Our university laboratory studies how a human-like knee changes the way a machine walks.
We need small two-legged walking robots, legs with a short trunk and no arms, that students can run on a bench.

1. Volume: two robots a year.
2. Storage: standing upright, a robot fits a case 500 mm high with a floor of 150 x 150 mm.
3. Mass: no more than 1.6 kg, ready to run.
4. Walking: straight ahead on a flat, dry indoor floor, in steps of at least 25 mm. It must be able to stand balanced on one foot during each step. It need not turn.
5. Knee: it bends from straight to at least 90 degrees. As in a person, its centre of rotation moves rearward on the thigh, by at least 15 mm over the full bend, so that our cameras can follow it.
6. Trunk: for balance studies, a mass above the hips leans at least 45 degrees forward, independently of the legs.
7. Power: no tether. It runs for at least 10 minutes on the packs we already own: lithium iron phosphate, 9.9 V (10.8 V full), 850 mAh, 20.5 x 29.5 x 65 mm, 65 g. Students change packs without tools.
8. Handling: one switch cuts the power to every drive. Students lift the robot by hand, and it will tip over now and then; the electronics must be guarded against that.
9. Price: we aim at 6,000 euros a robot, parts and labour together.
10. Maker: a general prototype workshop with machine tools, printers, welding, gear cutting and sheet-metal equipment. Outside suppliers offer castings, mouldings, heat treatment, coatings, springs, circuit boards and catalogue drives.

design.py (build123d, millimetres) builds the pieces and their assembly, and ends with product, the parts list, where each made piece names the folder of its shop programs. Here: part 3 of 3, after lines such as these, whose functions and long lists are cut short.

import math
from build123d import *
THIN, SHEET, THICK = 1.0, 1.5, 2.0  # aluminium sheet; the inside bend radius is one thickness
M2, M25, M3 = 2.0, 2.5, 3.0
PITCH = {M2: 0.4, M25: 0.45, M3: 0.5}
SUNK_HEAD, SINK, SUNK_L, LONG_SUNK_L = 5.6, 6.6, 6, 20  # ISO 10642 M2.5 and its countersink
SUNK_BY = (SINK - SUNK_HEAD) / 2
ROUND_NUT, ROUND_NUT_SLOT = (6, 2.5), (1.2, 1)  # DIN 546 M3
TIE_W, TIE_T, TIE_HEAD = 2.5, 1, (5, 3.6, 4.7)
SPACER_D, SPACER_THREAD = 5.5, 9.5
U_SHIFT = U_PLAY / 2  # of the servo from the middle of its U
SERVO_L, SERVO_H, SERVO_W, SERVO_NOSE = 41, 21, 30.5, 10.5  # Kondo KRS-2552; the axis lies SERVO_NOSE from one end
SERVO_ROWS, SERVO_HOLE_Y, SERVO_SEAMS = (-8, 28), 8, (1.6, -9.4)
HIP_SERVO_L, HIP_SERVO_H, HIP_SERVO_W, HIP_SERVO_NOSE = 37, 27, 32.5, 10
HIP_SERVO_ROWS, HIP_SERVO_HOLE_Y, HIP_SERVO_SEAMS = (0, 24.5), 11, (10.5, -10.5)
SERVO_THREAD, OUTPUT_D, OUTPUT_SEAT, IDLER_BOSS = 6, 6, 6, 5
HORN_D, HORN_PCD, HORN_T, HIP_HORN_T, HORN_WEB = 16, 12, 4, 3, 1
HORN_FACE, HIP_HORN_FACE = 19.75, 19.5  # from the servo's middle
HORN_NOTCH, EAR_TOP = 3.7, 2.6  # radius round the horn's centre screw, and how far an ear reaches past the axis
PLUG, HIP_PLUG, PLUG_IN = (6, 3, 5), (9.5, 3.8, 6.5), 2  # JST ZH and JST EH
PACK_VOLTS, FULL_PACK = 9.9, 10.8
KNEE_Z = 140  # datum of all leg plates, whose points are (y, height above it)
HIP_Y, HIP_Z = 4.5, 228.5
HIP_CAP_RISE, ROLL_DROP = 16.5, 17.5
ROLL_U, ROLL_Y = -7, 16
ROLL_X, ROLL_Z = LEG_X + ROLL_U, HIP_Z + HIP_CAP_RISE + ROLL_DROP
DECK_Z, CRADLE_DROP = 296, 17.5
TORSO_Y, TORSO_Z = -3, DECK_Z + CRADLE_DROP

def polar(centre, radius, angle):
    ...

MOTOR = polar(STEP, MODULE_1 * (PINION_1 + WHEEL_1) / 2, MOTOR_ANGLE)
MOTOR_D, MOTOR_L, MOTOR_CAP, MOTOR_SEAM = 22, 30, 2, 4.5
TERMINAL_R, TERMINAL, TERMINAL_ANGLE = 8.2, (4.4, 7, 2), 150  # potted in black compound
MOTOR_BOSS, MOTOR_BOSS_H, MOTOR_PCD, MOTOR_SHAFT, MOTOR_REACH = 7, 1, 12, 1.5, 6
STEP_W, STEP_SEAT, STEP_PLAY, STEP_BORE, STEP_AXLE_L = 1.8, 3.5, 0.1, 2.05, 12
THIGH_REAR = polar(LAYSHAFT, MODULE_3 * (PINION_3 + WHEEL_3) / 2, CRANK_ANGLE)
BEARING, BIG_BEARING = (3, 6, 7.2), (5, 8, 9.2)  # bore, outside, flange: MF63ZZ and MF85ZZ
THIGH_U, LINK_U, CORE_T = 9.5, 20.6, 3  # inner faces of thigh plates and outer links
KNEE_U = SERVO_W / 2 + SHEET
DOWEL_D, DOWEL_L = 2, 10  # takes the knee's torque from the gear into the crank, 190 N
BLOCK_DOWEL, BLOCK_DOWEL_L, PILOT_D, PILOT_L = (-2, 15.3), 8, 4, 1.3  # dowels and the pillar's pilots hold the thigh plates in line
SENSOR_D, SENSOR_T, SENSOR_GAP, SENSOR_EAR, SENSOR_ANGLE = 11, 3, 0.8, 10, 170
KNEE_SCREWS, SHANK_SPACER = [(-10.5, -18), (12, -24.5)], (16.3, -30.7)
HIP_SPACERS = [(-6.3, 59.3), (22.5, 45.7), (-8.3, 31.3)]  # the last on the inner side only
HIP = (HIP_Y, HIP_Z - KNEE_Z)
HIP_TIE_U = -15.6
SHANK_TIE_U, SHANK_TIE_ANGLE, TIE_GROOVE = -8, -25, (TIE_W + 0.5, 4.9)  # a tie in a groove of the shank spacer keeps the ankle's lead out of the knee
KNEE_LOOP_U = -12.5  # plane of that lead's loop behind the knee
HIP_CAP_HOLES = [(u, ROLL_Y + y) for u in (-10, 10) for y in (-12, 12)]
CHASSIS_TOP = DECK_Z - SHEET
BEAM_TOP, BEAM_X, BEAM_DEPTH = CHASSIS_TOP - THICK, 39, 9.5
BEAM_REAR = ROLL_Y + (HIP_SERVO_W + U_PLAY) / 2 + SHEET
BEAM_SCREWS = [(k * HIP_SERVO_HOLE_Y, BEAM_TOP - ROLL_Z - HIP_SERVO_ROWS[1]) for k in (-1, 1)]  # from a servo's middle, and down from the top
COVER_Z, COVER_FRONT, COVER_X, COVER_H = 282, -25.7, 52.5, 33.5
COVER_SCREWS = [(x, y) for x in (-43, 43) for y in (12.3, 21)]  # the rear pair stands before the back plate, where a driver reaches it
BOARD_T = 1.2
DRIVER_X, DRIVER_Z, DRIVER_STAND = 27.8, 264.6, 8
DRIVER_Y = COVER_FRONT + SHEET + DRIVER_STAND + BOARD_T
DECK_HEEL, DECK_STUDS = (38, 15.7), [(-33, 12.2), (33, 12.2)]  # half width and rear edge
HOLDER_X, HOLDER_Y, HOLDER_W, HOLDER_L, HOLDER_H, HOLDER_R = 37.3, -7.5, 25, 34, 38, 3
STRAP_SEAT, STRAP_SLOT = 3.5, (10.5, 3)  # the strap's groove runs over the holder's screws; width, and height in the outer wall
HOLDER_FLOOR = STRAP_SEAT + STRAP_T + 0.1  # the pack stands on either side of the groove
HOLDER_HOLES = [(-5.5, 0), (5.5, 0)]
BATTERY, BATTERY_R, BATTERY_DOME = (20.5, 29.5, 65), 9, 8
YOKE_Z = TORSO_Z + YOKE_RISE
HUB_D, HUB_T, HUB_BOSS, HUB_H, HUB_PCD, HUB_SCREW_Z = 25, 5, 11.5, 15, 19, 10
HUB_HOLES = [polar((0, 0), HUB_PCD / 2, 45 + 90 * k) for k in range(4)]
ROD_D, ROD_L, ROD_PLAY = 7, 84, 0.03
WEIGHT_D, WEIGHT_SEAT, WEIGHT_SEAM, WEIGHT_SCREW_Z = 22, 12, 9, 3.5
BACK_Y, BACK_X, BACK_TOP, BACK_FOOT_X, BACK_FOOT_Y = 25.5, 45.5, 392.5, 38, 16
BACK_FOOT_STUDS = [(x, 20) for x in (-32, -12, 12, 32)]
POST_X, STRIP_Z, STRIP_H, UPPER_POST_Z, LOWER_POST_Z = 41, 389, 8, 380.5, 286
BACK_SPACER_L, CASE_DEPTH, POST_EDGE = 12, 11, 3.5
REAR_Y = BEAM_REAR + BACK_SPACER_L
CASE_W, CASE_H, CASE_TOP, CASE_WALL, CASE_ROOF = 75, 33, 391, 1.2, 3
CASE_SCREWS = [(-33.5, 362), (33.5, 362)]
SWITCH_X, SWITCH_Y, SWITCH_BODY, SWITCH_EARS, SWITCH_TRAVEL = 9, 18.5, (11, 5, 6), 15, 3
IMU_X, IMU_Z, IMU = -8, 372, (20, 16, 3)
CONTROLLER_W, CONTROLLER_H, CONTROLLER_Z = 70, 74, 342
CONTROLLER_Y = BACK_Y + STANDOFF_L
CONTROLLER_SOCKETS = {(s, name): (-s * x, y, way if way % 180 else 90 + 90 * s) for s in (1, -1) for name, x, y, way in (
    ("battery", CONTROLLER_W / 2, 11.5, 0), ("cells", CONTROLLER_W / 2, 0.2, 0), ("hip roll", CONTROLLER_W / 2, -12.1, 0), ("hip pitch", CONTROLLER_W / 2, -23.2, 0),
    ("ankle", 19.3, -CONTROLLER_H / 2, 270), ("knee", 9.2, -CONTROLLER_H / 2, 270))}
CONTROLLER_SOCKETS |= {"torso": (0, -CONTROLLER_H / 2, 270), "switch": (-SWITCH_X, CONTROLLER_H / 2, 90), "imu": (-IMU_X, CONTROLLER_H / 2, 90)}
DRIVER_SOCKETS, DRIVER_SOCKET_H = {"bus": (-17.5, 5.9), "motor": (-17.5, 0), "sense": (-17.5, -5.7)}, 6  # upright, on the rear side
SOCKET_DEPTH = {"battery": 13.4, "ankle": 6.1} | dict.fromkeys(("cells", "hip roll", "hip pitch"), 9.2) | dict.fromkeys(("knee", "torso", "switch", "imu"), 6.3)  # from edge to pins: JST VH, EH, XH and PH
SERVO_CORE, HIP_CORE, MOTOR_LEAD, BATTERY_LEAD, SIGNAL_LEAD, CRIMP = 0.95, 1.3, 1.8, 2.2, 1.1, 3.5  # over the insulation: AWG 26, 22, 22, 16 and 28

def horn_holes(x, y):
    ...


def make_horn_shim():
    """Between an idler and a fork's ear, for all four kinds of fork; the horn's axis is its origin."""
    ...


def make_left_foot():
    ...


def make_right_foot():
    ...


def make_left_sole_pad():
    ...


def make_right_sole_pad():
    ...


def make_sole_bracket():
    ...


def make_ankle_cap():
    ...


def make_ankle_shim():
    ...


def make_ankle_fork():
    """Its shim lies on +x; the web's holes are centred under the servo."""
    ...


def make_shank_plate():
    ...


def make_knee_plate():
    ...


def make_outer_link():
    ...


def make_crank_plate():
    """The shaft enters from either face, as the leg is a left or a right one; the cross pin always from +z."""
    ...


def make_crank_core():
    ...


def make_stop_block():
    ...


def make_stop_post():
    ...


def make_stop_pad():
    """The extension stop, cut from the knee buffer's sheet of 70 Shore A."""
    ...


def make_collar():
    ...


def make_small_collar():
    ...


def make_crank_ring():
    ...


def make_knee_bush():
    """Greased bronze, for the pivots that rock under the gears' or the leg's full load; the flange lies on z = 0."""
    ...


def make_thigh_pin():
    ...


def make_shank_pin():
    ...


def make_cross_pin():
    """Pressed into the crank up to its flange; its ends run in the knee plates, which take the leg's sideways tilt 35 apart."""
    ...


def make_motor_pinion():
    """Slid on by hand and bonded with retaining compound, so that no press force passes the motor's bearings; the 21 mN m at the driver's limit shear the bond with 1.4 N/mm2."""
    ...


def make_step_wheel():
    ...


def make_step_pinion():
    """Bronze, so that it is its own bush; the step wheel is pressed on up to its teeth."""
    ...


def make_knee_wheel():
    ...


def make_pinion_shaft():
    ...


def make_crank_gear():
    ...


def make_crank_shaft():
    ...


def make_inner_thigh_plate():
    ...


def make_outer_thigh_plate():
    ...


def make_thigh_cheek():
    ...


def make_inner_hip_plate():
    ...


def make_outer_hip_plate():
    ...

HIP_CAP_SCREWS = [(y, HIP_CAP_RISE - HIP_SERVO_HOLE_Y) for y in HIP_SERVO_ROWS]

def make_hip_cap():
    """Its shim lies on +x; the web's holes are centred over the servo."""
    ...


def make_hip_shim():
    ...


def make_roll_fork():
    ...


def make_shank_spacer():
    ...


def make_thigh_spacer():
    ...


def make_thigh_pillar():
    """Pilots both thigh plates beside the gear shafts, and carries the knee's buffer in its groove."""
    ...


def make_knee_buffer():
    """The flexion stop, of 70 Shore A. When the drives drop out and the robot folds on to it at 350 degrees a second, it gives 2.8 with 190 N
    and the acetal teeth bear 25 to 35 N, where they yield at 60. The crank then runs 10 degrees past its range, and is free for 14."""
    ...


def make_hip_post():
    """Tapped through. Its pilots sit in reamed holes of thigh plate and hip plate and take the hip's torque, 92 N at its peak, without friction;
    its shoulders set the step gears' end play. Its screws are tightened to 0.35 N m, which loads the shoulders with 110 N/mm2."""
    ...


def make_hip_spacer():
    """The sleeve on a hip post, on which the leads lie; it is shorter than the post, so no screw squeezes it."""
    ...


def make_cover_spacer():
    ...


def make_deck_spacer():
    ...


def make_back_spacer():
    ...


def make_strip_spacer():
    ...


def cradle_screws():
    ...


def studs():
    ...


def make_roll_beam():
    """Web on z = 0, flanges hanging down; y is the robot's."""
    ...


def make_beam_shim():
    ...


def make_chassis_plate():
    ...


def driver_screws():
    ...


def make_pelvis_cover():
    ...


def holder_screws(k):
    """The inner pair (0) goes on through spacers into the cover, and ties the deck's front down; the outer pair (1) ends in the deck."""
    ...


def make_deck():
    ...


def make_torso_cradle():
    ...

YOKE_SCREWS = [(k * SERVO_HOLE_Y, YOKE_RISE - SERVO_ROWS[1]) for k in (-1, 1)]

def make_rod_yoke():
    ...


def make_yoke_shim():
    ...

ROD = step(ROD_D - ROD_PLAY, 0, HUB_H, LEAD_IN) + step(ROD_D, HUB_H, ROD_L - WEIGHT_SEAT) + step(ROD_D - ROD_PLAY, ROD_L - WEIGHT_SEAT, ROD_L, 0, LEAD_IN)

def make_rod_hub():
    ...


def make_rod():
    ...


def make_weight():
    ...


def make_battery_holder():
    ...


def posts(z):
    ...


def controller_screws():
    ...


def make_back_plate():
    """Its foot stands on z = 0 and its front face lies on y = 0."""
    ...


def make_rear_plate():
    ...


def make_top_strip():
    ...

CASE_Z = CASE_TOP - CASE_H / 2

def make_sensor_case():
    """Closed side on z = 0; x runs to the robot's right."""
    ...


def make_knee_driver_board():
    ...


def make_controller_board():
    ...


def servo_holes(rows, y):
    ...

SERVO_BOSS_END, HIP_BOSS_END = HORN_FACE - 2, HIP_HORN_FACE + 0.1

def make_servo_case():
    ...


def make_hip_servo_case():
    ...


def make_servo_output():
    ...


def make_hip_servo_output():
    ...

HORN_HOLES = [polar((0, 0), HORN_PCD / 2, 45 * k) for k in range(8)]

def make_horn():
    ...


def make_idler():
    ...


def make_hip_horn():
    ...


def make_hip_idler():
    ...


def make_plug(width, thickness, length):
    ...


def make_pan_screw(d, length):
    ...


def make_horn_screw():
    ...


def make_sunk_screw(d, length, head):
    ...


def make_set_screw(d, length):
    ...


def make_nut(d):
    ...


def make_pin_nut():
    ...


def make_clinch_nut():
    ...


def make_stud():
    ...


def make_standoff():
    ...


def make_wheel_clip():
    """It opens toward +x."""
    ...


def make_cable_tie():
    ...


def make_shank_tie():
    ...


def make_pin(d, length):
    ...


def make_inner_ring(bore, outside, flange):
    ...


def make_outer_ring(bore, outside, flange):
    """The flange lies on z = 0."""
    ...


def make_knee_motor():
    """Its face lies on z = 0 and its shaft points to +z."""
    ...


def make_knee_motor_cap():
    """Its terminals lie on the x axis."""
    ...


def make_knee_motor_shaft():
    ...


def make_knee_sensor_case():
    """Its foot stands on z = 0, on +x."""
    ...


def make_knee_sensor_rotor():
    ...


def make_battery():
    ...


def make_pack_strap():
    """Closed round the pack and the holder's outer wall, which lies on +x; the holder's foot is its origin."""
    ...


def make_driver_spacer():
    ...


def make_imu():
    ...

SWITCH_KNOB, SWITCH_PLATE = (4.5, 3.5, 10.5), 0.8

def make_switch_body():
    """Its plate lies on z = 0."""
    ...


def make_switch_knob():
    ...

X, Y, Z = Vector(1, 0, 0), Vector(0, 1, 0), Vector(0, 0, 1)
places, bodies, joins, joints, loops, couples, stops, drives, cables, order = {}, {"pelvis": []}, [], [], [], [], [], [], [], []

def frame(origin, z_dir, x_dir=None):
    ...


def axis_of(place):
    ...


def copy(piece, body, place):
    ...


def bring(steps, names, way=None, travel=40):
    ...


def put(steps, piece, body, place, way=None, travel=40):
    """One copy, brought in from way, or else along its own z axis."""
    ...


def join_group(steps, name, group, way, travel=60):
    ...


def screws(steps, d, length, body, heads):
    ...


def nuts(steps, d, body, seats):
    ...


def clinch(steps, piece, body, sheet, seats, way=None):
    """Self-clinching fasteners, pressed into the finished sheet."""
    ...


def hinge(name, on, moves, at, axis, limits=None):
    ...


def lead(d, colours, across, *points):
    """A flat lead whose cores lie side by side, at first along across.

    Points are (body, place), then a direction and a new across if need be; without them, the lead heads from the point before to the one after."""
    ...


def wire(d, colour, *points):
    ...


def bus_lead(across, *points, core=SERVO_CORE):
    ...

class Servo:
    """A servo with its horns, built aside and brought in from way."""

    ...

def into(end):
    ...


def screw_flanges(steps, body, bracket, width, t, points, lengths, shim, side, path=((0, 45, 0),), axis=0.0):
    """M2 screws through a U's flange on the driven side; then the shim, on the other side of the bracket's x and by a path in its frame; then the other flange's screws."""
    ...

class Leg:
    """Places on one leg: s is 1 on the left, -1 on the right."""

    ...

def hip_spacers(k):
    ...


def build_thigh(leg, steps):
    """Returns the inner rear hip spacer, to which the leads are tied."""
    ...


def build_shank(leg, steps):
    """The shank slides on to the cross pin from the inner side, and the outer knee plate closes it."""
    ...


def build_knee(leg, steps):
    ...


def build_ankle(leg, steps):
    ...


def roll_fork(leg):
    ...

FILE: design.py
def build_hip(leg, steps, tied):
    group, top = [], HIP_Z + HIP_CAP_RISE
    cap = frame(leg.at(0, HIP_Y, top) - X * U_SHIFT, -Z, -X)
    put(group, "Roll fork", leg.hip, roll_fork(leg))
    put(group, "Hip cap", leg.hip, cap)
    screws(group, M2, 5, leg.hip, [frame(leg.at(u, y, top - THIN), -Z) for u, y in HIP_CAP_HOLES])
    nuts(group, M2, leg.hip, [Pos(leg.at(u, y, top + SHEET)) for u, y in HIP_CAP_HOLES])
    servo = Servo(group, True, leg.side + " hip pitch", leg.hip, leg.thigh, frame(leg.at(0, HIP_Y, HIP_Z), X, Y), -Z)
    screw_flanges(group, leg.hip, cap, HIP_SERVO_W, THIN, HIP_CAP_SCREWS, (6, 6), "Hip shim", 1)
    plugs = servo.plug(group, 0 if leg.s > 0 else 1)
    for k, name in ((-1, "Inner"), (1, "Outer")):
        put(steps, name + " hip plate", leg.thigh, leg.plate(k * HIP_HORN_FACE, k * SHEET), leg.out * k)
        screws(steps, M25, 5, leg.thigh, [leg.pin(k * (HIP_HORN_FACE + SHEET), p, k) for p in hip_spacers(k)])
        if k < 0:
            leg.tie(steps, "Cable tie", leg.thigh, tied, leg.pin(HIP_TIE_U, HIP_SPACERS[1], -leg.s))
            join_group(steps, leg.hip, group, leg.out)
        screws(steps, M2, 4, leg.thigh, [leg.pin(k * (HIP_HORN_FACE + SHEET), p, k) for p in horn_holes(*HIP)])
    hinge(leg.side + " hip roll", "pelvis", leg.hip, (leg.s * ROLL_X, ROLL_Y, ROLL_Z), -Y * leg.s, [-10, 30])  # beyond 1.5 degrees inward the other leg must roll with it, or the knees' inner collars meet
    hinge(leg.side + " hip pitch", leg.hip, leg.thigh, leg.at(0, HIP_Y, HIP_Z), -X, [-15, 60])
    return plugs


def driver_place(s):
    return frame((s * DRIVER_X, DRIVER_Y, DRIVER_Z), -Y, X * s)


CONTROLLER = frame((0, CONTROLLER_Y, CONTROLLER_Z), Y, -X)


def build_cover(steps):
    group = []
    cover = put(group, "Pelvis cover", "pelvis", Pos(0, 0, COVER_Z))
    clinch(group, "Clinch nut", "pelvis", cover, [frame((x, y, COVER_Z - SHEET), -Z) for x, y in COVER_SCREWS + holder_screws(0)])
    for upper in (True, False):
        for x, z in driver_screws():
            if (z > DRIVER_Z) == upper:
                put(group, "Driver spacer", "pelvis", frame((x, COVER_FRONT + SHEET, z), Y), -Z)
        if upper:  # the boards come up from below, in front of the deck's clinch nuts
            group.extend({"put": [copy("Knee driver board", "pelvis", driver_place(s))], "path": [[0, 1, 0], [0, 0, -50]]} for s in (1, -1))
    screws(group, M2, 14, "pelvis", [frame((x, COVER_FRONT, z), -Y) for x, z in driver_screws()])
    nuts(group, M2, "pelvis", [frame((x, DRIVER_Y, z), Y) for x, z in driver_screws()])
    join_group(steps, "pelvis cover", group, -Y, 80)
    for x, y in COVER_SCREWS:
        put(steps, "Cover spacer", "pelvis", Pos(x, y, COVER_Z), X * math.copysign(1, x))
    screws(steps, M25, 16, "pelvis", [Pos(x, y, CHASSIS_TOP) for x, y in COVER_SCREWS])


def build_back(steps):
    back, front, group, aside = BACK_Y + SHEET, BACK_Y - CASE_DEPTH, [], []
    plate = put(aside, "Back plate", "pelvis", Pos(0, BACK_Y, CHASSIS_TOP))
    clinch(aside, "Clinch standoff", "pelvis", plate, [frame((x, BACK_Y, z), Y) for x, z in controller_screws()], -Y)
    join_group(steps, "back plate", aside, Z)
    nuts(steps, M25, "pelvis", [Pos(x, y, CHASSIS_TOP + SHEET) for x, y in BACK_FOOT_STUDS])
    case = put(group, "Sensor case", "pelvis", frame((0, front, CASE_Z), Y, -X))
    joins.append([put(group, "Inertial sensor", "pelvis", frame((IMU_X, front + CASE_WALL, IMU_Z), Y, X)), case, "glue"])  # on insulating foam tape
    switch = Pos(SWITCH_X, SWITCH_Y, CASE_TOP)
    pair = [copy("Main switch body", "pelvis", switch), copy("Main switch knob", "switch knob", switch)]
    bring(group, pair, Z)
    joints.append({"name": "main switch", "type": "slide", "on": "pelvis", "moves": "switch knob", "at": list(switch.position), "axis": list(-X), "range": [0, SWITCH_TRAVEL], "holds_by": pair})
    stops.extend({"joint": "main switch", "at": at, "between": pair} for at in (0, SWITCH_TRAVEL))
    screws(group, M2, 4, "pelvis", [switch * Pos(k * SWITCH_EARS / 2, 0, SWITCH_PLATE) for k in (-1, 1)])
    join_group(steps, "sensor case", group, -Y)
    screws(steps, M25, 6, "pelvis", [frame((x, back, z), Y) for x, z in CASE_SCREWS])
    put(steps, "Controller board", "pelvis", CONTROLLER)
    screws(steps, M25, 6, "pelvis", [frame((x, CONTROLLER_Y + BOARD_T, z), Y) for x, z in controller_screws()])
    for x, z in posts(UPPER_POST_Z):
        put(steps, "Thigh spacer", "pelvis", frame((x, back, z), Y))
    screws(steps, M25, 8, "pelvis", [frame((x, BACK_Y, z), -Y) for x, z in posts(UPPER_POST_Z)])
    put(steps, "Rear plate", "pelvis", frame((0, REAR_Y, (UPPER_POST_Z + LOWER_POST_Z) / 2), Y, X))
    screws(steps, M25, 6, "pelvis", [frame((x, REAR_Y + THIN, z), Y) for x, z in posts(UPPER_POST_Z) + posts(LOWER_POST_Z)])
    for x, z in posts(STRIP_Z):
        put(steps, "Strip spacer", "pelvis", frame((x, BACK_Y, z), -Y))
    put(steps, "Top strip", "pelvis", frame((0, front, STRIP_Z), -Y, X))
    screws(steps, M25, 16, "pelvis", [frame((x, front - SHEET, z), -Y) for x, z in posts(STRIP_Z)])
    nuts(steps, M25, "pelvis", [frame((x, back, z), Y, X) for x, z in posts(STRIP_Z)])


CRADLE = Pos(0, TORSO_Y, DECK_Z)


def build_deck(steps):
    for x, y in holder_screws(0):
        put(steps, "Deck spacer", "pelvis", Pos(x, y, COVER_Z))
    aside = []
    deck = put(aside, "Deck", "pelvis", Pos(0, 0, DECK_Z))
    clinch(aside, "Clinch nut", "pelvis", deck, [frame((x, y, DECK_Z - SHEET), -Z) for x, y in holder_screws(1) + cradle_screws()[:2]])
    join_group(steps, "deck", aside, Z)
    put(steps, "Torso cradle", "pelvis", CRADLE)
    screws(steps, M25, 4, "pelvis", [Pos(x, y, DECK_Z + THIN) for x, y in cradle_screws()[:2]])
    nuts(steps, M25, "pelvis", [Pos(x, y, DECK_Z + THIN) for x, y in cradle_screws()[2:]] + [Pos(x, y, DECK_Z) for x, y in DECK_STUDS])


def build_torso(steps):
    mast, yoke, top = [], frame((0, TORSO_Y, YOKE_Z), -Z, X), Pos(0, TORSO_Y, YOKE_Z)
    put(mast, "Rod yoke", "torso", yoke)
    put(mast, "Rod hub", "torso", top * Rot(0, 0, 90))
    screws(mast, M2, 5, "torso", [yoke * Pos(x, y, THIN) for x, y in HUB_HOLES])
    put(mast, "Rod", "torso", top)
    put(mast, "Set screw M2", "torso", top * frame((0, ROD[1][0] / 2 + M2, HUB_SCREW_Z), Y))
    weight = top * Pos(0, 0, ROD_L - WEIGHT_SEAT) * Rot(0, 0, 140)
    put(mast, "Weight", "torso", weight)
    put(mast, "Weight screw", "torso", weight * frame((ROD[1][0] / 2 + 6, 0, WEIGHT_SCREW_Z), X))
    plugs = Servo(mast, False, "torso pitch", "torso", "pelvis", frame((U_SHIFT, TORSO_Y, TORSO_Z), X, Z), -Z).plug(mast, 1)
    screw_flanges(mast, "torso", yoke, SERVO_W, THIN, YOKE_SCREWS, (6, 6), "Yoke shim", -1)
    join_group(steps, "torso", mast, Z, 120)
    screw_flanges(steps, "pelvis", CRADLE, 2 * HORN_FACE, THIN, horn_holes(0, CRADLE_DROP), (5, 5), "Horn shim", -1, [(0, -45, 0)], CRADLE_DROP)
    hinge("torso pitch", "pelvis", "torso", (0, TORSO_Y, TORSO_Z), X, [-8, 52])  # backward the rod meets the top strip
    return plugs


def build_robot():
    steps, legs, plugs = [], [Leg(1), Leg(-1)], {}
    beam = put(steps, "Roll beam", "pelvis", Pos(0, 0, BEAM_TOP))
    clinch(steps, "Clinch stud", "pelvis", beam, [Pos(x, y, BEAM_TOP - SHEET) for x, y in studs()], -Z)
    for x, z in posts(LOWER_POST_Z):
        put(steps, "Back spacer", "pelvis", frame((x, BEAM_REAR, z), Y))
    screws(steps, M25, 8, "pelvis", [frame((x, BEAM_REAR - SHEET, z), -Y) for x, z in posts(LOWER_POST_Z)])
    for leg in legs:
        driven = -Y * leg.s
        servo = Servo(steps, True, leg.side + " hip roll", "pelvis", leg.hip, frame(Vector(leg.s * ROLL_X, ROLL_Y, ROLL_Z) + driven * U_SHIFT, driven, Z), -Z)
        screw_flanges(steps, "pelvis", frame((leg.s * ROLL_X, ROLL_Y, BEAM_TOP), -Z, driven), HIP_SERVO_W, SHEET, BEAM_SCREWS, (6, 6), "Beam shim", -1, [(0, 0, 8), (-20, 0, 0)])
        plugs[leg.s, "hip roll"] = servo.plug(steps, 1 if leg.s > 0 else 0)
    put(steps, "Chassis plate", "pelvis", Pos(0, 0, BEAM_TOP))
    for leg in legs:
        group = []
        tied = build_thigh(leg, group)
        plugs[leg.s, "ankle pitch"] = build_shank(leg, group)
        build_knee(leg, group)
        plugs[leg.s, "ankle roll"] = build_ankle(leg, group)
        plugs[leg.s, "hip pitch"] = build_hip(leg, group, tied)
        join_group(steps, leg.side + " leg", group, -Z)
        under_centre_screw = [(0, 0, -HORN_NOTCH - EAR_TOP), (0, 45, 0)]
        screw_flanges(steps, leg.hip, roll_fork(leg), 2 * HIP_HORN_FACE, SHEET, horn_holes(0, ROLL_DROP), (4, 5), "Horn shim", -1, under_centre_screw, ROLL_DROP)
    build_cover(steps)  # while nothing stands over its screws, or over the deck's nuts
    build_deck(steps)
    build_back(steps)
    plugs["torso"] = build_torso(steps)
    for s in (1, -1):
        seat = Pos(s * HOLDER_X, HOLDER_Y, DECK_Z) * Rot(0, 0, 90 - 90 * s)  # the notch faces the torso servo
        holder = put(steps, "Battery holder", "pelvis", seat)
        for (x, y), screw in zip(HOLDER_HOLES, ("Deck screw", "Countersunk screw")):
            put(steps, screw, "pelvis", Pos(s * (HOLDER_X + x), HOLDER_Y + y, DECK_Z + STRAP_SEAT - SUNK_BY), travel=60)
        pack = put(steps, "Battery", "pelvis", Pos(s * HOLDER_X, HOLDER_Y, DECK_Z + HOLDER_FLOOR), travel=60)
        strap = copy("Pack strap", "pelvis", seat)  # threaded through the holder before the pack goes in, and closed after
        steps.append({"put": [strap], "in_place": "tied"})
        joins.extend([[pack, holder, "rests"], [strap, holder, "tie"], [strap, pack, "tie"]])
    order.extend(steps)
    return legs, plugs


def controller_socket(name, along=0.0, height=3.0):
    """A cable's end that leaves the controller."""
    x, y, way = CONTROLLER_SOCKETS[name]
    mouth = CONTROLLER * frame((x, y, BOARD_T + height), (*polar((0, 0), 1, way), 0), (*polar((0, 0), 1, way + 90), 0))
    return "pelvis", (mouth * Pos(along, 0, CRIMP - SOCKET_DEPTH[name if isinstance(name, str) else name[1]])).position, axis_of(mouth)


def driver_socket(s, name, along=0.0):
    x, y = DRIVER_SOCKETS[name]
    return "pelvis", (driver_place(s) * Pos(x + along, y, -DRIVER_SOCKET_H)).position, Y


def wire_leg(leg, plugs):
    s = leg.s

    def on(body, *points):
        return [(body, Vector(s * x, y, z)) for x, y, z in points]

    def at_terminal(angle):
        y, z = polar(MOTOR, TERMINAL_R + TERMINAL[0] / 2, angle)
        return leg.thigh, leg.pin(MOTOR_L + MOTOR_CAP + TERMINAL[2] / 2 - THIGH_U, (y, z), 1).position, -Z - Vector(0, *polar((0, 0), 1, angle))

    def through_hip_plate(y, z):
        return leg.thigh, leg.at(-HIP_HORN_FACE - SHEET / 2, y, KNEE_Z + z), leg.out

    def by_spacer(body, u, spacer, angle, height, heading):
        """A point at that height over a spacer's side, with the cores side by side round it."""
        y, z = polar(spacer, SPACER_D / 2 + height, angle)
        return body, leg.at(u, y, KNEE_Z + z), heading, Vector(0, *polar((0, 0), 1, angle + 90))

    def through_tie(body, u, spacer, angle, height):
        return [by_spacer(body, u + k * TIE_W / 2, spacer, angle, height, leg.out) for k in (-1, 1)]

    # The hip servos' leads stay behind the cover's wings, and cross the roll joint near its axis
    bus_lead(Z, controller_socket((s, "hip roll")), *on("pelvis", (39.5, 37, 327), (42.5, 40.5, 316), (38, 42.5, 299), (34, 42.5, 286), (36.5, 40.5, 277.5), (45, 36, 274.5), (49, 28.5, 274.5)),
             into(plugs[s, "hip roll"][0]), core=HIP_CORE)
    bus_lead(Y, controller_socket((s, "hip pitch")), *on("pelvis", (37, 36.3, 315), (36.5, 37.5, 304), (30.5, 40, 290), (29, 42.5, 276), (31, 42.5, 264)),
             *on(leg.hip, (37.5, 42.5, 254), (46, 42.5, 245), (48.7, 42, 236), (47.5, 40, 224.5), (44, 35, 212), (39, 25, 203.5)), into(plugs[s, "hip pitch"][0]), core=HIP_CORE)
    ankle_front, ankle_rear = sorted(plugs[s, "ankle pitch"], key=lambda end: end[1].Y)
    # The ankle's lead is tied to the inner rear hip spacer and to the shank spacer, and leaves both toward the rear. So its loop opens backward as the knee bends,
    # outside the inner thigh plate: 7 beside the crank, 14 beside its gear, and nowhere nearer than 9 to the swinging tail.
    # Above the hip's tie it bows forward between the roll servos, toward the pitch axis: that is its slack for the hip's full pitch and roll together.
    over_sensor_lead, rearward = SIGNAL_LEAD + SERVO_CORE / 2, Vector(0, *polar((0, 0), 1, SHANK_TIE_ANGLE))
    bus_lead(X, controller_socket((s, "ankle")), *on("pelvis", (17.5, 39, 297), (12, 44, 282), (7.5, 41, 269), (6.5, 27, 264), (6.5, 16, 253)), *on(leg.hip, (6.5, 14, 238), (6.5, 18, 222)),
             *on(leg.thigh, (6.5, 33, 210), (6.5, 44, 198), (9, 38, 186.5)), by_spacer(leg.thigh, HIP_TIE_U - 4.5, HIP_SPACERS[1], 0, 5, leg.out * 0.4 - Y),
             *through_tie(leg.thigh, HIP_TIE_U, HIP_SPACERS[1], 0, over_sensor_lead), by_spacer(leg.thigh, KNEE_LOOP_U + 1, HIP_SPACERS[1], 0, 5, Y),
             (leg.thigh, leg.at(KNEE_LOOP_U, 43, 179), Y - Z * 1.2, leg.out), (f"{leg.side} inner link", leg.at(KNEE_LOOP_U, 46, 118), -Y * 0.55 - Z, leg.out),
             by_spacer(leg.shank, KNEE_LOOP_U, SHANK_SPACER, SHANK_TIE_ANGLE, 4, -rearward), *through_tie(leg.shank, SHANK_TIE_U, SHANK_SPACER, SHANK_TIE_ANGLE, SERVO_CORE / 2),
             *on(leg.shank, (31, 18.5, 104), (39, 11.5, 98.5)),
             (leg.shank, leg.at(KNEE_U - SHEET / 2, 6.1, 94), leg.out - Z * 0.5), *on(leg.shank, (50.5, 5.5, 85), (53.5, 4.5, 69.5)), into(ankle_rear))
    bus_lead(Z, ankle_front, *on(leg.shank, (56, -1, 64.5)), *on(leg.ankle, (58, 7, 60), (54.5, 17, 48), (48, 24, 35), (39, 24.5, 28)), into(plugs[s, "ankle roll"][0]))
    bus_lead(X, controller_socket((s, "knee")), *on("pelvis", (8.5, 38, 297), (6, 36.5, 280), (6, 26, 274), (6, 6, 272)), into(driver_socket(s, "bus")))

    to_rear, to_front = ("red", "black")[::s]
    wire(MOTOR_LEAD, to_rear, driver_socket(s, "motor", -1.25), *on("pelvis", (5.5, 2, 262.5), (2.2, 9, 250)), *on(leg.hip, (1.5, 9, 225)), *on(leg.thigh, (2.5, 8, 205)),
         through_hip_plate(7.5, 57.8), *on(leg.thigh, (20.5, 5, 201), (31, 3, 202), (40.5, 5.5, 201.5), (46.5, 10, 193.5), (51.3, 14, 186.8), (54.3, 16.5, 180.5)), at_terminal(TERMINAL_ANGLE - 180))
    wire(MOTOR_LEAD, to_front, driver_socket(s, "motor", 1.25), *on("pelvis", (7.8, 1.5, 262), (5, 6, 250)), *on(leg.hip, (4.2, 5, 225)), *on(leg.thigh, (3.8, 4, 206.5)),
         through_hip_plate(3.5, 60), *on(leg.thigh, (19.5, 2, 204.5), (31, 0, 210), (42.5, 0.5, 205), (47, -1, 195.5), (52, -4.5, 190.5)), at_terminal(TERMINAL_ANGLE))
    sense = DRIVER_Z + s * DRIVER_SOCKETS["sense"][1]
    lead(SIGNAL_LEAD, ("red", "yellow", "black"), leg.out, driver_socket(s, "sense"), *on("pelvis", (6, 4, sense), (2.3, 14, 249)), *on(leg.hip, (2.5, 16, 225)),
         *on(leg.thigh, (3, 27, 204), (3, 38, 193), (6, 34, 186)), (leg.thigh, leg.at(-HIP_HORN_FACE - SHEET, 28, KNEE_Z + HIP_SPACERS[1][1]), leg.out - Y, Z),
         *through_tie(leg.thigh, HIP_TIE_U, HIP_SPACERS[1], 0, SIGNAL_LEAD / 2), *on(leg.thigh, (21.5, 29, 184.5), (22, 33, 176), (21, 33.5, 156)),
         (leg.thigh, leg.pin(SENSOR_GAP + SENSOR_T / 2 - THIGH_U, THIGH_REAR, 1).position + Y * SENSOR_D / 2, -Y))

    # Both packs are wired alike: red on pin 1 of the power plug and on pin 4 of the balance plug. The right sockets are the left ones turned round, not mirrored.
    rear, shoulder = HOLDER_Y + BATTERY[1] / 2, DECK_Z + HOLDER_FLOOR + BATTERY[2] - BATTERY_DOME
    upper, lower = [(40, 11.5, 370), (47.5, 18, 377.5), (53, 28, 371), (49, 36, 359)], [(42.5, 13, 367), (48, 19.5, 371.5), (51.5, 27, 365), (47.5, 34.5, 353)]
    for colour, pin, (x, loop) in zip(("red", "black"), (-2, 2), [(-1.2, upper), (1.2, lower)][::s]):
        wire(BATTERY_LEAD, colour, ("pelvis", (s * (HOLDER_X + x), rear, shoulder), Y + Z), *on("pelvis", *loop), into(controller_socket((s, "battery"), pin, 4.5)))
    for pin, colour in enumerate(("black", "black", "black", "red")):
        k = 3 - pin if s > 0 else pin
        wire(SIGNAL_LEAD, colour, ("pelvis", (s * (HOLDER_X + 2 - 1.3 * k), rear, shoulder - 3), Y + Z * 0.6),
             *on("pelvis", (45.5 - 1.3 * k, 14, 362.5 + 0.3 * k), (49, 17 + 1.3 * k, 356), (48, 23 + 1.3 * k, 347), (45.5, 34, 338.5 + 2.2 * k)), into(controller_socket((s, "cells"), 2.5 * (pin - 1.5))))


def wire_torso(plug):
    # The arch behind the servo is the lead's slack for the torso's forward swing; under the controller it turns flat into its socket
    socket, radius = controller_socket("torso"), 4 * SERVO_CORE
    centre = (socket[1].Y - radius, CONTROLLER_Z - CONTROLLER_H / 2 - PLUG_IN)
    turn = [("pelvis", (0, *polar(centre, radius, a)), (0, *polar((0, 0), 1, a + 90)), X) for a in (180, 225, 270, 315, 360)]
    bus_lead(Z, plug, ("torso", (-22.4, 7, 327.5)), *[("pelvis", p) for p in ((-21, 15, 331), (-14, 20, 334), (-6, 22, 328), (-2, 25, 315))], *turn, into(socket))
    face = BACK_Y - CASE_DEPTH + CASE_WALL + BOARD_T
    lead(SERVO_CORE, ("red", "yellow", "white", "black"), X, ("pelvis", (IMU_X, face, IMU_Z + 6), Y), ("pelvis", (IMU_X, 25, 382)), ("pelvis", (IMU_X, 32.5, 384.5)), into(controller_socket("imu")))
    for k in (-1, 1):
        wire(SIGNAL_LEAD, "red", ("pelvis", (SWITCH_X + 1.5 * k, SWITCH_Y, CASE_TOP - SWITCH_BODY[2]), -Z), ("pelvis", (SWITCH_X + k, 22.5, 380.8)), ("pelvis", (SWITCH_X + k, 27.5, 383)),
              ("pelvis", (SWITCH_X + k, 33, 384.5)), into(controller_socket("switch", -k)))


def tapped(d, starts, way, depth):
    return [{"male": False, "d": d, "pitch": PITCH[d], "from": list(Vector(*p)), "to": list(Vector(*p) + way * depth)} for p in starts]


def case_threads(width, points, boss_end):
    return [t for k in (-1, 1) for t in tapped(M2, [(x, y, k * width / 2) for x, y in points], Z * -k, SERVO_THREAD)] + tapped(M3, [(0, 0, -boss_end)], Z, SERVO_THREAD + 1)


def made(name, material, finish):
    return {name: {"folder": name.lower().replace(" ", "_"), "material": material, "finish": finish}}


if __name__ == "__main__":
    legs, plugs = build_robot()
    for leg in legs:
        wire_leg(leg, plugs)
    wire_torso(plugs["torso"][0])

    def copies(name, piece):
        return [place * piece for place in places[name]]

    assembly = Compound(children=[
        *copies("Left foot", make_left_foot()),  # Left foot
        *copies("Right foot", make_right_foot()),  # Right foot
        *copies("Left sole pad", make_left_sole_pad()),  # Left sole pad
        *copies("Right sole pad", make_right_sole_pad()),  # Right sole pad
        *copies("Sole bracket", make_sole_bracket()),  # Sole bracket
        *copies("Ankle cap", make_ankle_cap()),  # Ankle cap
        *copies("Ankle fork", make_ankle_fork()),  # Ankle fork
        *copies("Ankle shim", make_ankle_shim()),  # Ankle shim
        *copies("Horn shim", make_horn_shim()),  # Horn shim
        *copies("Shank plate", make_shank_plate()),  # Shank plate
        *copies("Shank spacer", make_shank_spacer()),  # Shank spacer
        *copies("Knee plate", make_knee_plate()),  # Knee plate
        *copies("Outer link", make_outer_link()),  # Outer link
        *copies("Crank plate", make_crank_plate()),  # Crank plate
        *copies("Crank core", make_crank_core()),  # Crank core
        *copies("Crank gear", make_crank_gear()),  # Crank gear
        *copies("Crank shaft", make_crank_shaft()),  # Crank shaft
        *copies("Crank ring", make_crank_ring()),  # Crank ring
        *copies("Pinion shaft", make_pinion_shaft()),  # Pinion shaft
        *copies("Knee wheel", make_knee_wheel()),  # Knee wheel
        *copies("Step pinion", make_step_pinion()),  # Step pinion
        *copies("Step wheel", make_step_wheel()),  # Step wheel
        *copies("Motor pinion", make_motor_pinion()),  # Motor pinion
        *copies("Stop block", make_stop_block()),  # Stop block
        *copies("Stop post", make_stop_post()),  # Stop post
        *copies("Stop pad", make_stop_pad()),  # Stop pad
        *copies("Collar", make_collar()),  # Collar
        *copies("Small collar", make_small_collar()),  # Small collar
        *copies("Knee bush", make_knee_bush()),  # Knee bush
        *copies("Thigh pin", make_thigh_pin()),  # Thigh pin
        *copies("Shank pin", make_shank_pin()),  # Shank pin
        *copies("Cross pin", make_cross_pin()),  # Cross pin
        *copies("Inner thigh plate", make_inner_thigh_plate()),  # Inner thigh plate
        *copies("Outer thigh plate", make_outer_thigh_plate()),  # Outer thigh plate
        *copies("Thigh cheek", make_thigh_cheek()),  # Thigh cheek
        *copies("Thigh spacer", make_thigh_spacer()),  # Thigh spacer
        *copies("Thigh pillar", make_thigh_pillar()),  # Thigh pillar

        *copies("Knee buffer", make_knee_buffer()),  # Knee buffer
        *copies("Inner hip plate", make_inner_hip_plate()),  # Inner hip plate
        *copies("Outer hip plate", make_outer_hip_plate()),  # Outer hip plate
        *copies("Hip spacer", make_hip_spacer()),  # Hip spacer
        *copies("Hip post", make_hip_post()),  # Hip post
        *copies("Hip cap", make_hip_cap()),  # Hip cap
        *copies("Hip shim", make_hip_shim()),  # Hip shim
        *copies("Roll fork", make_roll_fork()),  # Roll fork
        *copies("Roll beam", make_roll_beam()),  # Roll beam
        *copies("Beam shim", make_beam_shim()),  # Beam shim
        *copies("Chassis plate", make_chassis_plate()),  # Chassis plate
        *copies("Pelvis cover", make_pelvis_cover()),  # Pelvis cover
        *copies("Cover spacer", make_cover_spacer()),  # Cover spacer
        *copies("Deck", make_deck()),  # Deck
        *copies("Deck spacer", make_deck_spacer()),  # Deck spacer
        *copies("Torso cradle", make_torso_cradle()),  # Torso cradle
        *copies("Rod yoke", make_rod_yoke()),  # Rod yoke
        *copies("Yoke shim", make_yoke_shim()),  # Yoke shim
        *copies("Rod hub", make_rod_hub()),  # Rod hub
        *copies("Rod", make_rod()),  # Rod
        *copies("Weight", make_weight()),  # Weight
        *copies("Battery holder", make_battery_holder()),  # Battery holder
        *copies("Back plate", make_back_plate()),  # Back plate
        *copies("Rear plate", make_rear_plate()),  # Rear plate
        *copies("Top strip", make_top_strip()),  # Top strip
        *copies("Back spacer", make_back_spacer()),  # Back spacer
        *copies("Strip spacer", make_strip_spacer()),  # Strip spacer
        *copies("Sensor case", make_sensor_case()),  # Sensor case
        *copies("Knee driver board", make_knee_driver_board()),  # Knee driver board
        *copies("Controller board", make_controller_board()),  # Controller board
        *copies("Servo case", make_servo_case()),  # Servo case
        *copies("Servo output", make_servo_output()),  # Servo output
        *copies("Hip servo case", make_hip_servo_case()),  # Hip servo case
        *copies("Hip servo output", make_hip_servo_output()),  # Hip servo output
        *copies("Horn screw", make_horn_screw()),  # Horn screw
        *copies("Servo plug", make_plug(*PLUG)),  # Servo plug
        *copies("Hip servo plug", make_plug(*HIP_PLUG)),  # Hip servo plug
        *copies("Knee motor", make_knee_motor()),  # Knee motor
        *copies("Knee motor cap", make_knee_motor_cap()),  # Knee motor cap
        *copies("Knee motor shaft", make_knee_motor_shaft()),  # Knee motor shaft
        *copies("Knee sensor case", make_knee_sensor_case()),  # Knee sensor case
        *copies("Knee sensor rotor", make_knee_sensor_rotor()),  # Knee sensor rotor
        *copies("Battery", make_battery()),  # Battery
        *copies("Pack strap", make_pack_strap()),  # Pack strap
        *copies("Servo horn", make_horn()),  # Servo horn
        *copies("Servo idler", make_idler()),  # Servo idler
        *copies("Hip servo horn", make_hip_horn()),  # Hip servo horn
        *copies("Hip servo idler", make_hip_idler()),  # Hip servo idler
        *copies("Inertial sensor", make_imu()),  # Inertial sensor
        *copies("Main switch body", make_switch_body()),  # Main switch body
        *copies("Main switch knob", make_switch_knob()),  # Main switch knob
        *copies("Bearing inner ring", make_inner_ring(*BEARING)),  # Bearing inner ring
        *copies("Bearing outer ring", make_outer_ring(*BEARING)),  # Bearing outer ring
        *copies("Wheel bearing inner ring", make_inner_ring(*BIG_BEARING)),  # Wheel bearing inner ring
        *copies("Wheel bearing outer ring", make_outer_ring(*BIG_BEARING)),  # Wheel bearing outer ring
        *copies("Gear dowel", make_pin(DOWEL_D, DOWEL_L)),  # Gear dowel
        *copies("Block dowel", make_pin(DOWEL_D, BLOCK_DOWEL_L)),  # Block dowel
        *copies("Step axle", make_pin(DOWEL_D, STEP_AXLE_L)),  # Step axle
        *copies("Pin nut", make_pin_nut()),  # Pin nut
        *copies("Wheel clip", make_wheel_clip()),  # Wheel clip
        *copies("Cable tie", make_cable_tie()),  # Cable tie
        *copies("Shank tie", make_shank_tie()),  # Shank tie
        *copies("Driver spacer", make_driver_spacer()),  # Driver spacer
        *copies("Clinch nut", make_clinch_nut()),  # Clinch nut
        *copies("Clinch stud", make_stud()),  # Clinch stud
        *copies("Clinch standoff", make_standoff()),  # Clinch standoff
        *copies("Screw M2x4", make_pan_screw(M2, 4)),  # Screw M2x4
        *copies("Screw M2x5", make_pan_screw(M2, 5)),  # Screw M2x5
        *copies("Screw M2x6", make_pan_screw(M2, 6)),  # Screw M2x6
        *copies("Screw M2x10", make_pan_screw(M2, 10)),  # Screw M2x10
        *copies("Screw M2x14", make_pan_screw(M2, 14)),  # Screw M2x14
        *copies("Screw M2.5x4", make_pan_screw(M25, 4)),  # Screw M2.5x4
        *copies("Screw M2.5x5", make_pan_screw(M25, 5)),  # Screw M2.5x5
        *copies("Screw M2.5x6", make_pan_screw(M25, 6)),  # Screw M2.5x6
        *copies("Screw M2.5x8", make_pan_screw(M25, 8)),  # Screw M2.5x8
        *copies("Screw M2.5x16", make_pan_screw(M25, 16)),  # Screw M2.5x16
        *copies("Countersunk screw", make_sunk_screw(M25, SUNK_L, SUNK_HEAD)),  # Countersunk screw
        *copies("Deck screw", make_sunk_screw(M25, LONG_SUNK_L, SUNK_HEAD)),  # Deck screw
        *copies("Set screw M2", make_set_screw(M2, 2)),  # Set screw M2
        *copies("Set screw M3", make_set_screw(M3, 3)),  # Set screw M3
        *copies("Weight screw", make_set_screw(M3, 6)),  # Weight screw
        *copies("Nut M2", make_nut(M2)),  # Nut M2
        *copies("Nut M2.5", make_nut(M25)),  # Nut M2.5
    ])

    SERVO = "serial servo Kondo KRS-2552RHV, 9 to 12 V, 1.37 N m"
    HIP_SERVO = "serial servo 37 x 27 x 32.5, ICS 3.5 bus, 9 to 12 V, 3 N m, 3 A at stall"
    KNEE_MOTOR = "coreless brushed DC motor Portescap 22N78, 22 x 32, 24 V winding, 11 ohm, 9000 rpm, 25 mN m/A, 14 mN m lasting"
    KNEE_SENSOR = "hollow-shaft potentiometer 10 k, 4 mm D bore"
    SWITCH = "panel slide switch SPDT 30 V 0.5 A"
    SHEET_PIECES = ["Sole bracket", "Ankle cap", "Ankle fork", "Shank plate", "Knee plate", "Outer link", "Crank plate", "Inner thigh plate", "Outer thigh plate", "Thigh cheek",
                    "Inner hip plate", "Outer hip plate", "Hip cap", "Roll fork", "Roll beam", "Chassis plate", "Pelvis cover", "Deck", "Torso cradle", "Rod yoke", "Back plate",
                    "Rear plate", "Top strip", "Horn shim", "Ankle shim", "Hip shim", "Beam shim", "Yoke shim"]
    ACETAL_PIECES = ["Crank core", "Stop block", "Knee wheel", "Shank spacer", "Thigh spacer", "Hip spacer", "Cover spacer", "Deck spacer", "Back spacer", "Strip spacer"]
    pieces = {}
    for names, material, finish in (
            (SHEET_PIECES, "aluminium 5052-H32", "aluminium"),
            (ACETAL_PIECES, "acetal (POM)", "white plastic"),
            (["Left foot", "Right foot", "Battery holder"], "ABS", "white plastic"),
            (["Thigh pillar", "Crank ring", "Stop post", "Sensor case"], "aluminium 6061-T6", "aluminium"),
            (["Hip post"], "aluminium 7075-T6", "aluminium"),
            (["Rod hub", "Collar", "Small collar"], "aluminium 6061-T6", "black anodised"),
            (["Weight"], "free-cutting steel 11SMnPb30", "blackened steel"),
            (["Crank shaft"], "stainless steel 303", "stainless steel"),
            (["Rod"], "stainless steel 304", "stainless steel"),
            (["Motor pinion", "Step wheel", "Pinion shaft", "Crank gear", "Thigh pin", "Shank pin", "Cross pin"], "alloy steel 42CrMo4", "steel"),
            (["Step pinion", "Knee bush"], "phosphor bronze", "bronze"),
            (["Left sole pad", "Right sole pad"], "rubber", "dark grey rubber"),
            (["Knee buffer", "Stop pad"], "rubber NR", "dark grey rubber"),
            (["Knee driver board", "Controller board"], "FR4", "green plastic")):
        for name in names:
            pieces |= made(name, material, finish)
    pieces |= {name: {"bought": "ISO7045 " + name.split()[1], "finish": "nickel steel"} for name in places if name.startswith("Screw M")}
    pieces |= {name: {"bought": f"hardened dowel pin {d} m6 x {length}, steel, ISO 8734", "material": "hardened steel, 60 HRC", "finish": "ground steel", "grams": round(0.00617 * d * d * length, 2)}
               for name, d, length in (("Gear dowel", DOWEL_D, DOWEL_L), ("Block dowel", DOWEL_D, BLOCK_DOWEL_L), ("Step axle", DOWEL_D, STEP_AXLE_L))}
    pieces |= {
        "Countersunk screw": {"bought": "ISO10642 M2.5x6"},
        "Deck screw": {"bought": "ISO10642 M2.5x20"},
        "Pin nut": {"bought": "slotted round nut DIN 546 M3", "material": "steel", "finish": "blackened steel", "grams": 0.37, "threads": tapped(M3, [(0, 0)], Z, ROUND_NUT[1])},
        "Set screw M2": {"bought": "ISO4026 M2x2", "finish": "blackened steel"},
        "Set screw M3": {"bought": "ISO4026 M3x3", "finish": "blackened steel"},
        "Weight screw": {"bought": "ISO4026 M3x6", "finish": "blackened steel"},
        "Nut M2": {"bought": "ISO4032 M2"},
        "Nut M2.5": {"bought": "ISO4032 M2.5"},
        "Clinch nut": {"bought": "CLINCH M2.5"},
        "Clinch stud": {"bought": "STUD M2.5x8"},
        "Clinch standoff": {"bought": "STANDOFF M2.5x6"},
        "Wheel clip": {"bought": "DIN6799 2.3", "finish": "zinc steel"},
        "Cable tie": {"bought": "cable tie 2.5 x 100, nylon, 80 N", "material": "pa66", "finish": "natural white nylon", "grams": 0.15, "flexible": True},  # the tail is cut off
        "Shank tie": {"bought": "cable tie 2.5 x 80, nylon, 80 N", "material": "pa66", "finish": "natural white nylon", "grams": 0.15, "flexible": True},
        "Bearing inner ring": {"bought": "flanged ball bearing MF63ZZ, 3 x 6 x 2.5", "material": "bearing steel", "finish": "steel", "grams": 0.12},
        "Bearing outer ring": {"bought": "flanged ball bearing MF63ZZ, 3 x 6 x 2.5", "material": "bearing steel", "finish": "steel", "grams": 0.22},
        "Wheel bearing inner ring": {"bought": "flanged ball bearing MF85ZZ, 5 x 8 x 2.5", "material": "bearing steel", "finish": "steel", "grams": 0.16},
        "Wheel bearing outer ring": {"bought": "flanged ball bearing MF85ZZ, 5 x 8 x 2.5", "material": "bearing steel", "finish": "steel", "grams": 0.26},
        "Servo case": {"bought": SERVO, "material": "PA6-GF30", "finish": "black plastic", "grams": 39.5,
                       "threads": case_threads(SERVO_W, servo_holes(SERVO_ROWS, SERVO_HOLE_Y), SERVO_BOSS_END)},
        "Servo output": {"bought": SERVO, "material": "steel", "finish": "steel", "grams": 2, "threads": tapped(M3, [(0, 0, HORN_FACE - HORN_WEB)], -Z, SERVO_THREAD)},
        "Servo horn": {"bought": "splined servo horn 16 mm", "material": "PA6-GF30", "finish": "black plastic", "grams": 0.8, "threads": tapped(M2, HORN_HOLES, -Z, HORN_T)},
        "Servo idler": {"bought": "free servo horn 16 mm", "material": "PA6-GF30", "finish": "black plastic", "grams": 0.8, "threads": tapped(M2, HORN_HOLES, -Z, HORN_T)},
        "Hip servo case": {"bought": HIP_SERVO, "material": "PA6-GF30", "finish": "black plastic", "grams": 59,
                           "threads": case_threads(HIP_SERVO_W, servo_holes(HIP_SERVO_ROWS, HIP_SERVO_HOLE_Y), HIP_BOSS_END)},
        "Hip servo output": {"bought": HIP_SERVO, "material": "steel", "finish": "steel", "grams": 2, "threads": tapped(M3, [(0, 0, HIP_HORN_FACE - HORN_WEB)], -Z, SERVO_THREAD)},
        "Hip servo horn": {"bought": "splined aluminium servo horn 16 mm", "material": "aluminium 7075-T6", "finish": "aluminium", "grams": 1.3, "threads": tapped(M2, HORN_HOLES, -Z, HIP_HORN_T)},
        "Hip servo idler": {"bought": "free aluminium servo horn 16 mm, bushed", "material": "aluminium 7075-T6", "finish": "aluminium", "grams": 1.3, "threads": tapped(M2, HORN_HOLES, -Z, HIP_HORN_T)},
        "Horn screw": {"bought": "low-head horn screw M3 x 6", "material": "steel", "finish": "nickel steel", "grams": 0.6,
                       "threads": [{"male": True, "d": M3, "pitch": PITCH[M3], "from": [0, 0, 0], "to": [0, 0, -SERVO_THREAD]}]},
        "Servo plug": {"bought": "keyed plug JST ZH, 3 ways", "material": "PA6", "finish": "white plastic", "grams": 0.1},
        "Hip servo plug": {"bought": "keyed plug JST EH, 3 ways, 3 A", "material": "PA6", "finish": "black plastic", "grams": 0.2},
        "Knee motor": {"bought": KNEE_MOTOR, "material": "steel", "finish": "zinc steel", "grams": 49.8, "threads": tapped(M2, [(k * MOTOR_PCD / 2, 0) for k in (-1, 1)], -Z, 4)},
        "Knee motor cap": {"bought": KNEE_MOTOR, "material": "PA6", "finish": "black plastic", "grams": 3},
        "Knee motor shaft": {"bought": KNEE_MOTOR, "material": "steel", "finish": "steel", "grams": 0.2},
        "Knee sensor case": {"bought": KNEE_SENSOR, "material": "PA6-GF30", "finish": "black plastic", "grams": 0.6, "threads": tapped(M2, [(SENSOR_EAR, 0)], Z, SENSOR_GAP + SENSOR_T)},
        "Knee sensor rotor": {"bought": KNEE_SENSOR, "material": "PA6-GF30", "finish": "white plastic", "grams": 0.1},
        "Battery": {"bought": "LiFePO4 battery pack 9.9 V 850 mAh with protection, thermistor and balance lead", "material": "cells in shrink sleeve", "finish": "#1f4fb4 plastic", "grams": 65},
        "Pack strap": {"bought": "hook-and-loop strap 10 x 200, back to back, nylon", "material": "pa66", "finish": "black plastic", "grams": 1, "flexible": True},
        "Driver spacer": {"bought": "round spacer M2.5 x 8, bore 2.7, outside 5, nylon", "material": "pa6", "finish": "natural white nylon", "grams": 0.13},
        "Inertial sensor": {"bought": "six-axis inertial sensor module 3.3 V, I2C", "material": "FR4", "finish": "blue plastic", "grams": 1.5},
        "Main switch body": {"bought": SWITCH, "material": "steel", "finish": "zinc steel", "grams": 1.2},
        "Main switch knob": {"bought": SWITCH, "material": "acetal (POM)", "finish": "black plastic", "grams": 0.2},
    }

    # A leg's hip pitch, knee crank and ankle pitch, each with the sole level
    STRAIGHT, SQUAT, UNDER, AHEAD, BEHIND, LIFTED = (0, 0, 0), (38, 50, 43), (13, 15, 19.5), (20, 11.5, 6), (-2.5, 9, 23.5), (28.5, 36, 35)
    SWAY = 6.5

    def pose(seconds, torso, sway, left, right):
        """Sway rolls hips and ankles together, toward the right foot."""
        move = {"torso pitch": torso}
        for side, s, angles in (("left", 1, left), ("right", -1, right)):
            move |= dict(zip((f"{side} hip pitch", f"{side} knee", f"{side} ankle pitch"), angles)) | {f"{side} hip roll": s * sway, f"{side} ankle roll": s * sway}
        return {"move": move, "seconds": seconds}

    product = {
        "name": "Small research biped with crossed four-bar knees",
        "yearly": 2,
        "pieces": pieces, "bodies": bodies, "joins": joins, "joints": joints, "loops": loops, "couples": couples, "stops": stops, "drives": drives, "order": order,
        # Rails: each 9.9 V pack (10.8 V full) feeds its own side's drive rail through a 10 A fuse and a cut-off MOSFET; the two rails are never joined.
        #   With every motor stalled the left rail, which has the torso too, asks 10.45 A of a stiff 10.8 V and gets 9.5 A through its fuses and its MOSFET; the right has 1.1 A less.
        #   At rated torque each draws under 4 A.
        #   Both MOSFETs drop out with the main switch, the controller's watchdog or a low cell.
        #   Logic rail, 0.1 A, from either pack through a diode and the main switch's small MOSFET; from it 5 V, 20 mA (bus pull-ups) and 3.3 V, 70 mA.
        #   5 V, 20 mA from a regulator on each knee driver.
        # Hip roll, hip pitch: driver and potentiometer inside the servo; each has its own AWG 22 bus lead, 3 A at stall, between plugs of 3 A and fused at 3 A.
        # Ankle pitch, ankle roll: the same, chained on one AWG 26 lead through the servos' own ZH sockets: 0.8 A at rated torque, 2.4 A when both stall. The controller's
        #   EH socket (3 A) and fuse (2.5 A) bear that for good. The ZH contact bears 1 A, so the controller reads the branch at a shunt and holds it to 1 A rms over 2 s:
        #   2.4 A for 0.35 s, 1.6 A for 0.8 s, 1.2 A for 1.4 s. Then it eases the stalled servo back to its rated torque over the bus, and both axes stay powered.
        # The torso servo (1.2 A at stall) and each knee driver (0.85 A) have an AWG 26 lead of their own, behind a self-resetting fuse that holds 1.1 A.
        # Knee motor: the driver's H-bridge, by the red and black leads through the window in the inner hip plate, on a two-way EH plug.
        # Knee potentiometer: the driver's analogue input, by the red, yellow and black leads, on a plug of its own. Inertial sensor: the controller's I2C, by a four-core lead.
        # Cells: the controller's dividers, 7 uA, by the balance leads. Main switch, which is the stop: two leads to the MOSFETs' gates. There are no brakes and no fans.
        # Commands and data go by the controller's Bluetooth module; its push button, behind the rear plate's window, starts a gait and halts it with the joints held.
        # The drivers' program and monitor sockets and the controller's program socket take a lead only on the bench.
        # At the boards each lead ends in the keyed JST plug of its socket, which is not drawn
        "cables": cables,
        "balances": True,  # bolt upright it tips backward at 7 degrees; leaning 3 degrees forward on its ankles it bears 10 either way
        # A squat, then a step of 30 with each foot. The weight sways over the standing foot while both feet are down, and stays there until the other foot has landed.
        "show": [pose(0.6, 10, 0, UNDER, UNDER), pose(0.7, 30, 0, SQUAT, SQUAT), pose(1.0, 10, SWAY, UNDER, UNDER),
                 pose(0.35, 10, SWAY, LIFTED, UNDER), pose(0.45, 10, SWAY, AHEAD, UNDER), pose(1.2, 15, -SWAY, UNDER, BEHIND),
                 pose(0.5, 15, -SWAY, UNDER, LIFTED), pose(0.4, 10, -SWAY, UNDER, UNDER), pose(0.9, 0, 0, STRAIGHT, STRAIGHT)],
        "spec": {"grams": 1200, "volts": PACK_VOLTS},
    }
